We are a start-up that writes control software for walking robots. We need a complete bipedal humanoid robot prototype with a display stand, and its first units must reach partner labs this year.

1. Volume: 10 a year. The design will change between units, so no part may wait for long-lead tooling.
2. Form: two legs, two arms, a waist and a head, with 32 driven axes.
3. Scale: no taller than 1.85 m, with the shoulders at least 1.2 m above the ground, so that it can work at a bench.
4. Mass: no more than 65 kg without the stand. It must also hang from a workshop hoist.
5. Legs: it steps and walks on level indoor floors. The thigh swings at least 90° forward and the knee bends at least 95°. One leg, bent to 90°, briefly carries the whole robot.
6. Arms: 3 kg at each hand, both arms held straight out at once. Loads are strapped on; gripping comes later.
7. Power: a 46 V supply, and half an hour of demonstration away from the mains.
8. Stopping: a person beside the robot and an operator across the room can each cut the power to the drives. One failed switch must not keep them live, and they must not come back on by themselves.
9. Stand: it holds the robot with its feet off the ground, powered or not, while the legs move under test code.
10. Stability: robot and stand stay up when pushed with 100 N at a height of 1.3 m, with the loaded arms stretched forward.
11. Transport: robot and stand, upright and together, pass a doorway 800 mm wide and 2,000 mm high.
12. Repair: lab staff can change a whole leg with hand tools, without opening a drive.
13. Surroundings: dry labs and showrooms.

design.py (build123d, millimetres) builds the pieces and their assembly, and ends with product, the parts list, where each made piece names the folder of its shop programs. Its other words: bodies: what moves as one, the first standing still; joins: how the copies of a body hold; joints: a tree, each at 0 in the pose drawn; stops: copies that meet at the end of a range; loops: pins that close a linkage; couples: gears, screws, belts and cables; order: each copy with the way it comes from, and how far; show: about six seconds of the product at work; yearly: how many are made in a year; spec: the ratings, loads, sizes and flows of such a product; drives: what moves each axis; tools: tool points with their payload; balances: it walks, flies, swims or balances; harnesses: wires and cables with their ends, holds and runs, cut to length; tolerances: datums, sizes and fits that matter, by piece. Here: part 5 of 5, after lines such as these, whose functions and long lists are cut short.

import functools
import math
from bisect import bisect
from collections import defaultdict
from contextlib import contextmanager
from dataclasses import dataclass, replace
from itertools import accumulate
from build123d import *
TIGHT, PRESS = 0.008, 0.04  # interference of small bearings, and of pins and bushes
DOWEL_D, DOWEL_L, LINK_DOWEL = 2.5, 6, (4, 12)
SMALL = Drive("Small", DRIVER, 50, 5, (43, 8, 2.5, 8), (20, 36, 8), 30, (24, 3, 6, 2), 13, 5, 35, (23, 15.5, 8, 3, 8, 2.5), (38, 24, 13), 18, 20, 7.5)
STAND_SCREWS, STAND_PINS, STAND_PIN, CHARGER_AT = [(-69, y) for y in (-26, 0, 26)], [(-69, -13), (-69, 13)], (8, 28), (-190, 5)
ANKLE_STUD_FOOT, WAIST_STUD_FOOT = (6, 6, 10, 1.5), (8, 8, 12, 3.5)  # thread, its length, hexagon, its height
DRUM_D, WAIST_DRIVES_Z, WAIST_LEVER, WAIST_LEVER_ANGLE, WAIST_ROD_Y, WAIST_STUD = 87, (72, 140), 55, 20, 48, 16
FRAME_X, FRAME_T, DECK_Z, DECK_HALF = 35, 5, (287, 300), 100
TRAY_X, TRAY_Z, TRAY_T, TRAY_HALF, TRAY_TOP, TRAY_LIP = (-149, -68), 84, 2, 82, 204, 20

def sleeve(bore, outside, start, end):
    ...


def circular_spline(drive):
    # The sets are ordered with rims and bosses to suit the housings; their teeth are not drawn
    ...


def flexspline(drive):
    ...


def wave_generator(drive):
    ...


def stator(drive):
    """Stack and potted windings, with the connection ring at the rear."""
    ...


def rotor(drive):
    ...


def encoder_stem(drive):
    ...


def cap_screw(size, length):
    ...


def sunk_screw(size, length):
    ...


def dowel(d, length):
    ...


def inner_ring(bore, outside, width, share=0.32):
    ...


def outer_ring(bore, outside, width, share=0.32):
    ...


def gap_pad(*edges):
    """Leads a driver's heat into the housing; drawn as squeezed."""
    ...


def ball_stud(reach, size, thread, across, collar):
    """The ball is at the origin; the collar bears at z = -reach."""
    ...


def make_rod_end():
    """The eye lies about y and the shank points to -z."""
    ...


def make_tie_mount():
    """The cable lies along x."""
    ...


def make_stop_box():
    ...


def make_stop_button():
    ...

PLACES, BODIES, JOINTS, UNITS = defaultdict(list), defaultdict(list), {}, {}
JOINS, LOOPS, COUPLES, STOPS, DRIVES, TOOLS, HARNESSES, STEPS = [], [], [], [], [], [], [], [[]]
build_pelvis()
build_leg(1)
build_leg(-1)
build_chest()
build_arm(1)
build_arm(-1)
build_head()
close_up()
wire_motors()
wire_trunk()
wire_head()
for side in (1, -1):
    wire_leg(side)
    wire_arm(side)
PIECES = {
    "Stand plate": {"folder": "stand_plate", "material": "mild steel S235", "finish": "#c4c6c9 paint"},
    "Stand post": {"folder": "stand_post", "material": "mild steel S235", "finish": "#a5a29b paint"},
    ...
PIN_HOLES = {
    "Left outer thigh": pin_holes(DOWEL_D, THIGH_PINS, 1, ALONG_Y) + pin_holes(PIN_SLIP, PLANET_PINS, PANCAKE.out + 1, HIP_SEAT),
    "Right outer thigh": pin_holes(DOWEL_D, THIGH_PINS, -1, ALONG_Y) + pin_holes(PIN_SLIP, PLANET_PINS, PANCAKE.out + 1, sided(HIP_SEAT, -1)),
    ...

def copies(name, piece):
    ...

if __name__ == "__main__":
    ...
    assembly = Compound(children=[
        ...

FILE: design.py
        *copies("Screw M3x8", cap_screw(3, 8)),  # Screw M3x8
        *copies("Screw M4x10", cap_screw(4, 10)),  # Screw M4x10
        *copies("Screw M4x12", cap_screw(4, 12)),  # Screw M4x12
        *copies("Screw M4x30", cap_screw(4, 30)),  # Screw M4x30
        *copies("Screw M4x35", cap_screw(4, 35)),  # Screw M4x35
        *copies("Screw M4x40", cap_screw(4, 40)),  # Screw M4x40
        *copies("Screw M4x8", cap_screw(4, 8)),  # Screw M4x8
        *copies("Screw M5x10", cap_screw(5, 10)),  # Screw M5x10
        *copies("Screw M5x12", cap_screw(5, 12)),  # Screw M5x12
        *copies("Screw M5x16", cap_screw(5, 16)),  # Screw M5x16
        *copies("Screw M5x30", cap_screw(5, 30)),  # Screw M5x30
        *copies("Screw M5x8", cap_screw(5, 8)),  # Screw M5x8
        *copies("Screw M6x25", cap_screw(6, 25)),  # Screw M6x25
        *copies("Screw M8x25", cap_screw(8, 25)),  # Screw M8x25
        *copies("Small bush", sleeve(5, 7 + PRESS, 0, 5)),  # Small bush
        *copies("Small circular spline 100", circular_spline(SMALL)),  # Small circular spline 100
        *copies("Small circular spline 30", circular_spline(SMALL)),  # Small circular spline 30
        *copies("Small encoder stem", encoder_stem(SMALL)),  # Small encoder stem
        *copies("Small flexspline 100", flexspline(SMALL)),  # Small flexspline 100
        *copies("Small flexspline 30", flexspline(SMALL)),  # Small flexspline 30
        *copies("Small gap pad", gap_pad(11, 19, -15, 15)),  # Small gap pad
        *copies("Small output bearing inner", inner_ring(*SMALL.bearing, 0.45)),  # Small output bearing inner
        *copies("Small output bearing outer", outer_ring(*SMALL.bearing, 0.45)),  # Small output bearing outer
        *copies("Small rotor", rotor(SMALL)),  # Small rotor
        *copies("Small stator", stator(SMALL)),  # Small stator
        *copies("Small wave generator 100", wave_generator(SMALL)),  # Small wave generator 100
        *copies("Small wave generator 30", wave_generator(SMALL)),  # Small wave generator 30
        *copies("Stand pin", dowel(*STAND_PIN)),  # Stand pin
        *copies("Stop box", make_stop_box()),  # Stop box
        *copies("Stop button", make_stop_button()),  # Stop button
        *copies("Sunk screw M3x10", sunk_screw(3, 10)),  # Sunk screw M3x10
        *copies("Sunk screw M3x6", sunk_screw(3, 6)),  # Sunk screw M3x6
        *copies("Sunk screw M3x8", sunk_screw(3, 8)),  # Sunk screw M3x8
        *copies("Sunk screw M4x12", sunk_screw(4, 12)),  # Sunk screw M4x12
        *copies("Sunk screw M6x16", sunk_screw(6, 16)),  # Sunk screw M6x16
        *copies("Tie mount", make_tie_mount()),  # Tie mount
        *copies("Tray spacer", sleeve(4.3, 10, 0, -TRAY_X[1] - FRAME_X - FRAME_T)),  # Tray spacer
        *copies("Waist ball stud", ball_stud(WAIST_STUD, *WAIST_STUD_FOOT)),  # Waist ball stud
        *copies("Waist rod end", make_rod_end()),  # Waist rod end
        *copies("Yoke dowel", dowel(*LINK_DOWEL)),  # Yoke dowel
    ])

SHOW = [
    {"move": {"left hip pitch": 45, "left knee": 70, "left ankle pitch": -20, "right shoulder pitch": 35, "right shoulder roll": 14, "right upper arm yaw": -40, "right elbow": 50,
              "left shoulder pitch": -25, "left shoulder roll": 14}, "seconds": 1},
    {"move": {"left hip roll": 16, "left hip yaw": 12, "left ankle roll": 12, "left shoulder roll": 30}, "seconds": 0.6},
    {"move": {"left hip pitch": 0, "left knee": 0, "left ankle pitch": 0, "left hip roll": 0, "left hip yaw": 0, "left ankle roll": 0, "left shoulder pitch": 0, "right shoulder pitch": 0}, "seconds": 0.8},
    {"move": {"right hip pitch": 48, "right knee": 78, "right ankle pitch": -25, "left shoulder pitch": 35, "left elbow": 50, "right shoulder pitch": -20, "waist yaw": -20}, "seconds": 1},
    {"move": {"right hip pitch": 0, "right knee": 0, "right ankle pitch": 0, "right shoulder pitch": 20, "right shoulder roll": 25, "waist yaw": 0, "waist pitch": 18, "neck pitch": 12}, "seconds": 1},
    {"move": {"waist pitch": 0, "waist roll": -6, "neck pitch": -8, "neck yaw": -25, "neck roll": 8, "right shoulder roll": 80, "right upper arm yaw": 35, "right elbow": 100,
              "right forearm yaw": -50, "right wrist pitch": 20, "left shoulder pitch": 0, "left elbow": 10}, "seconds": 1.2},
    {"move": {"right elbow": 55, "right wrist pitch": -20, "right wrist roll": 15}, "seconds": 0.5},
]

product = {
    "name": "Humanoid robot prototype on its display stand",
    "yearly": 10,
    "pieces": PIECES,
    "bodies": dict(BODIES),
    "joins": JOINS,
    "tolerances": {name: {"features": features} for name, features in PIN_HOLES.items()},
    "joints": list(JOINTS.values()),
    "loops": LOOPS,
    "couples": COUPLES,
    "stops": STOPS,
    "drives": DRIVES,
    "tools": TOOLS,
    "balances": True,
    "harnesses": HARNESSES,
    "order": STEPS[0],
    "show": SHOW,
    "spec": {"grams": 55000 + 27000, "volts": 46},  # the robot, and an estimate for the stand
}
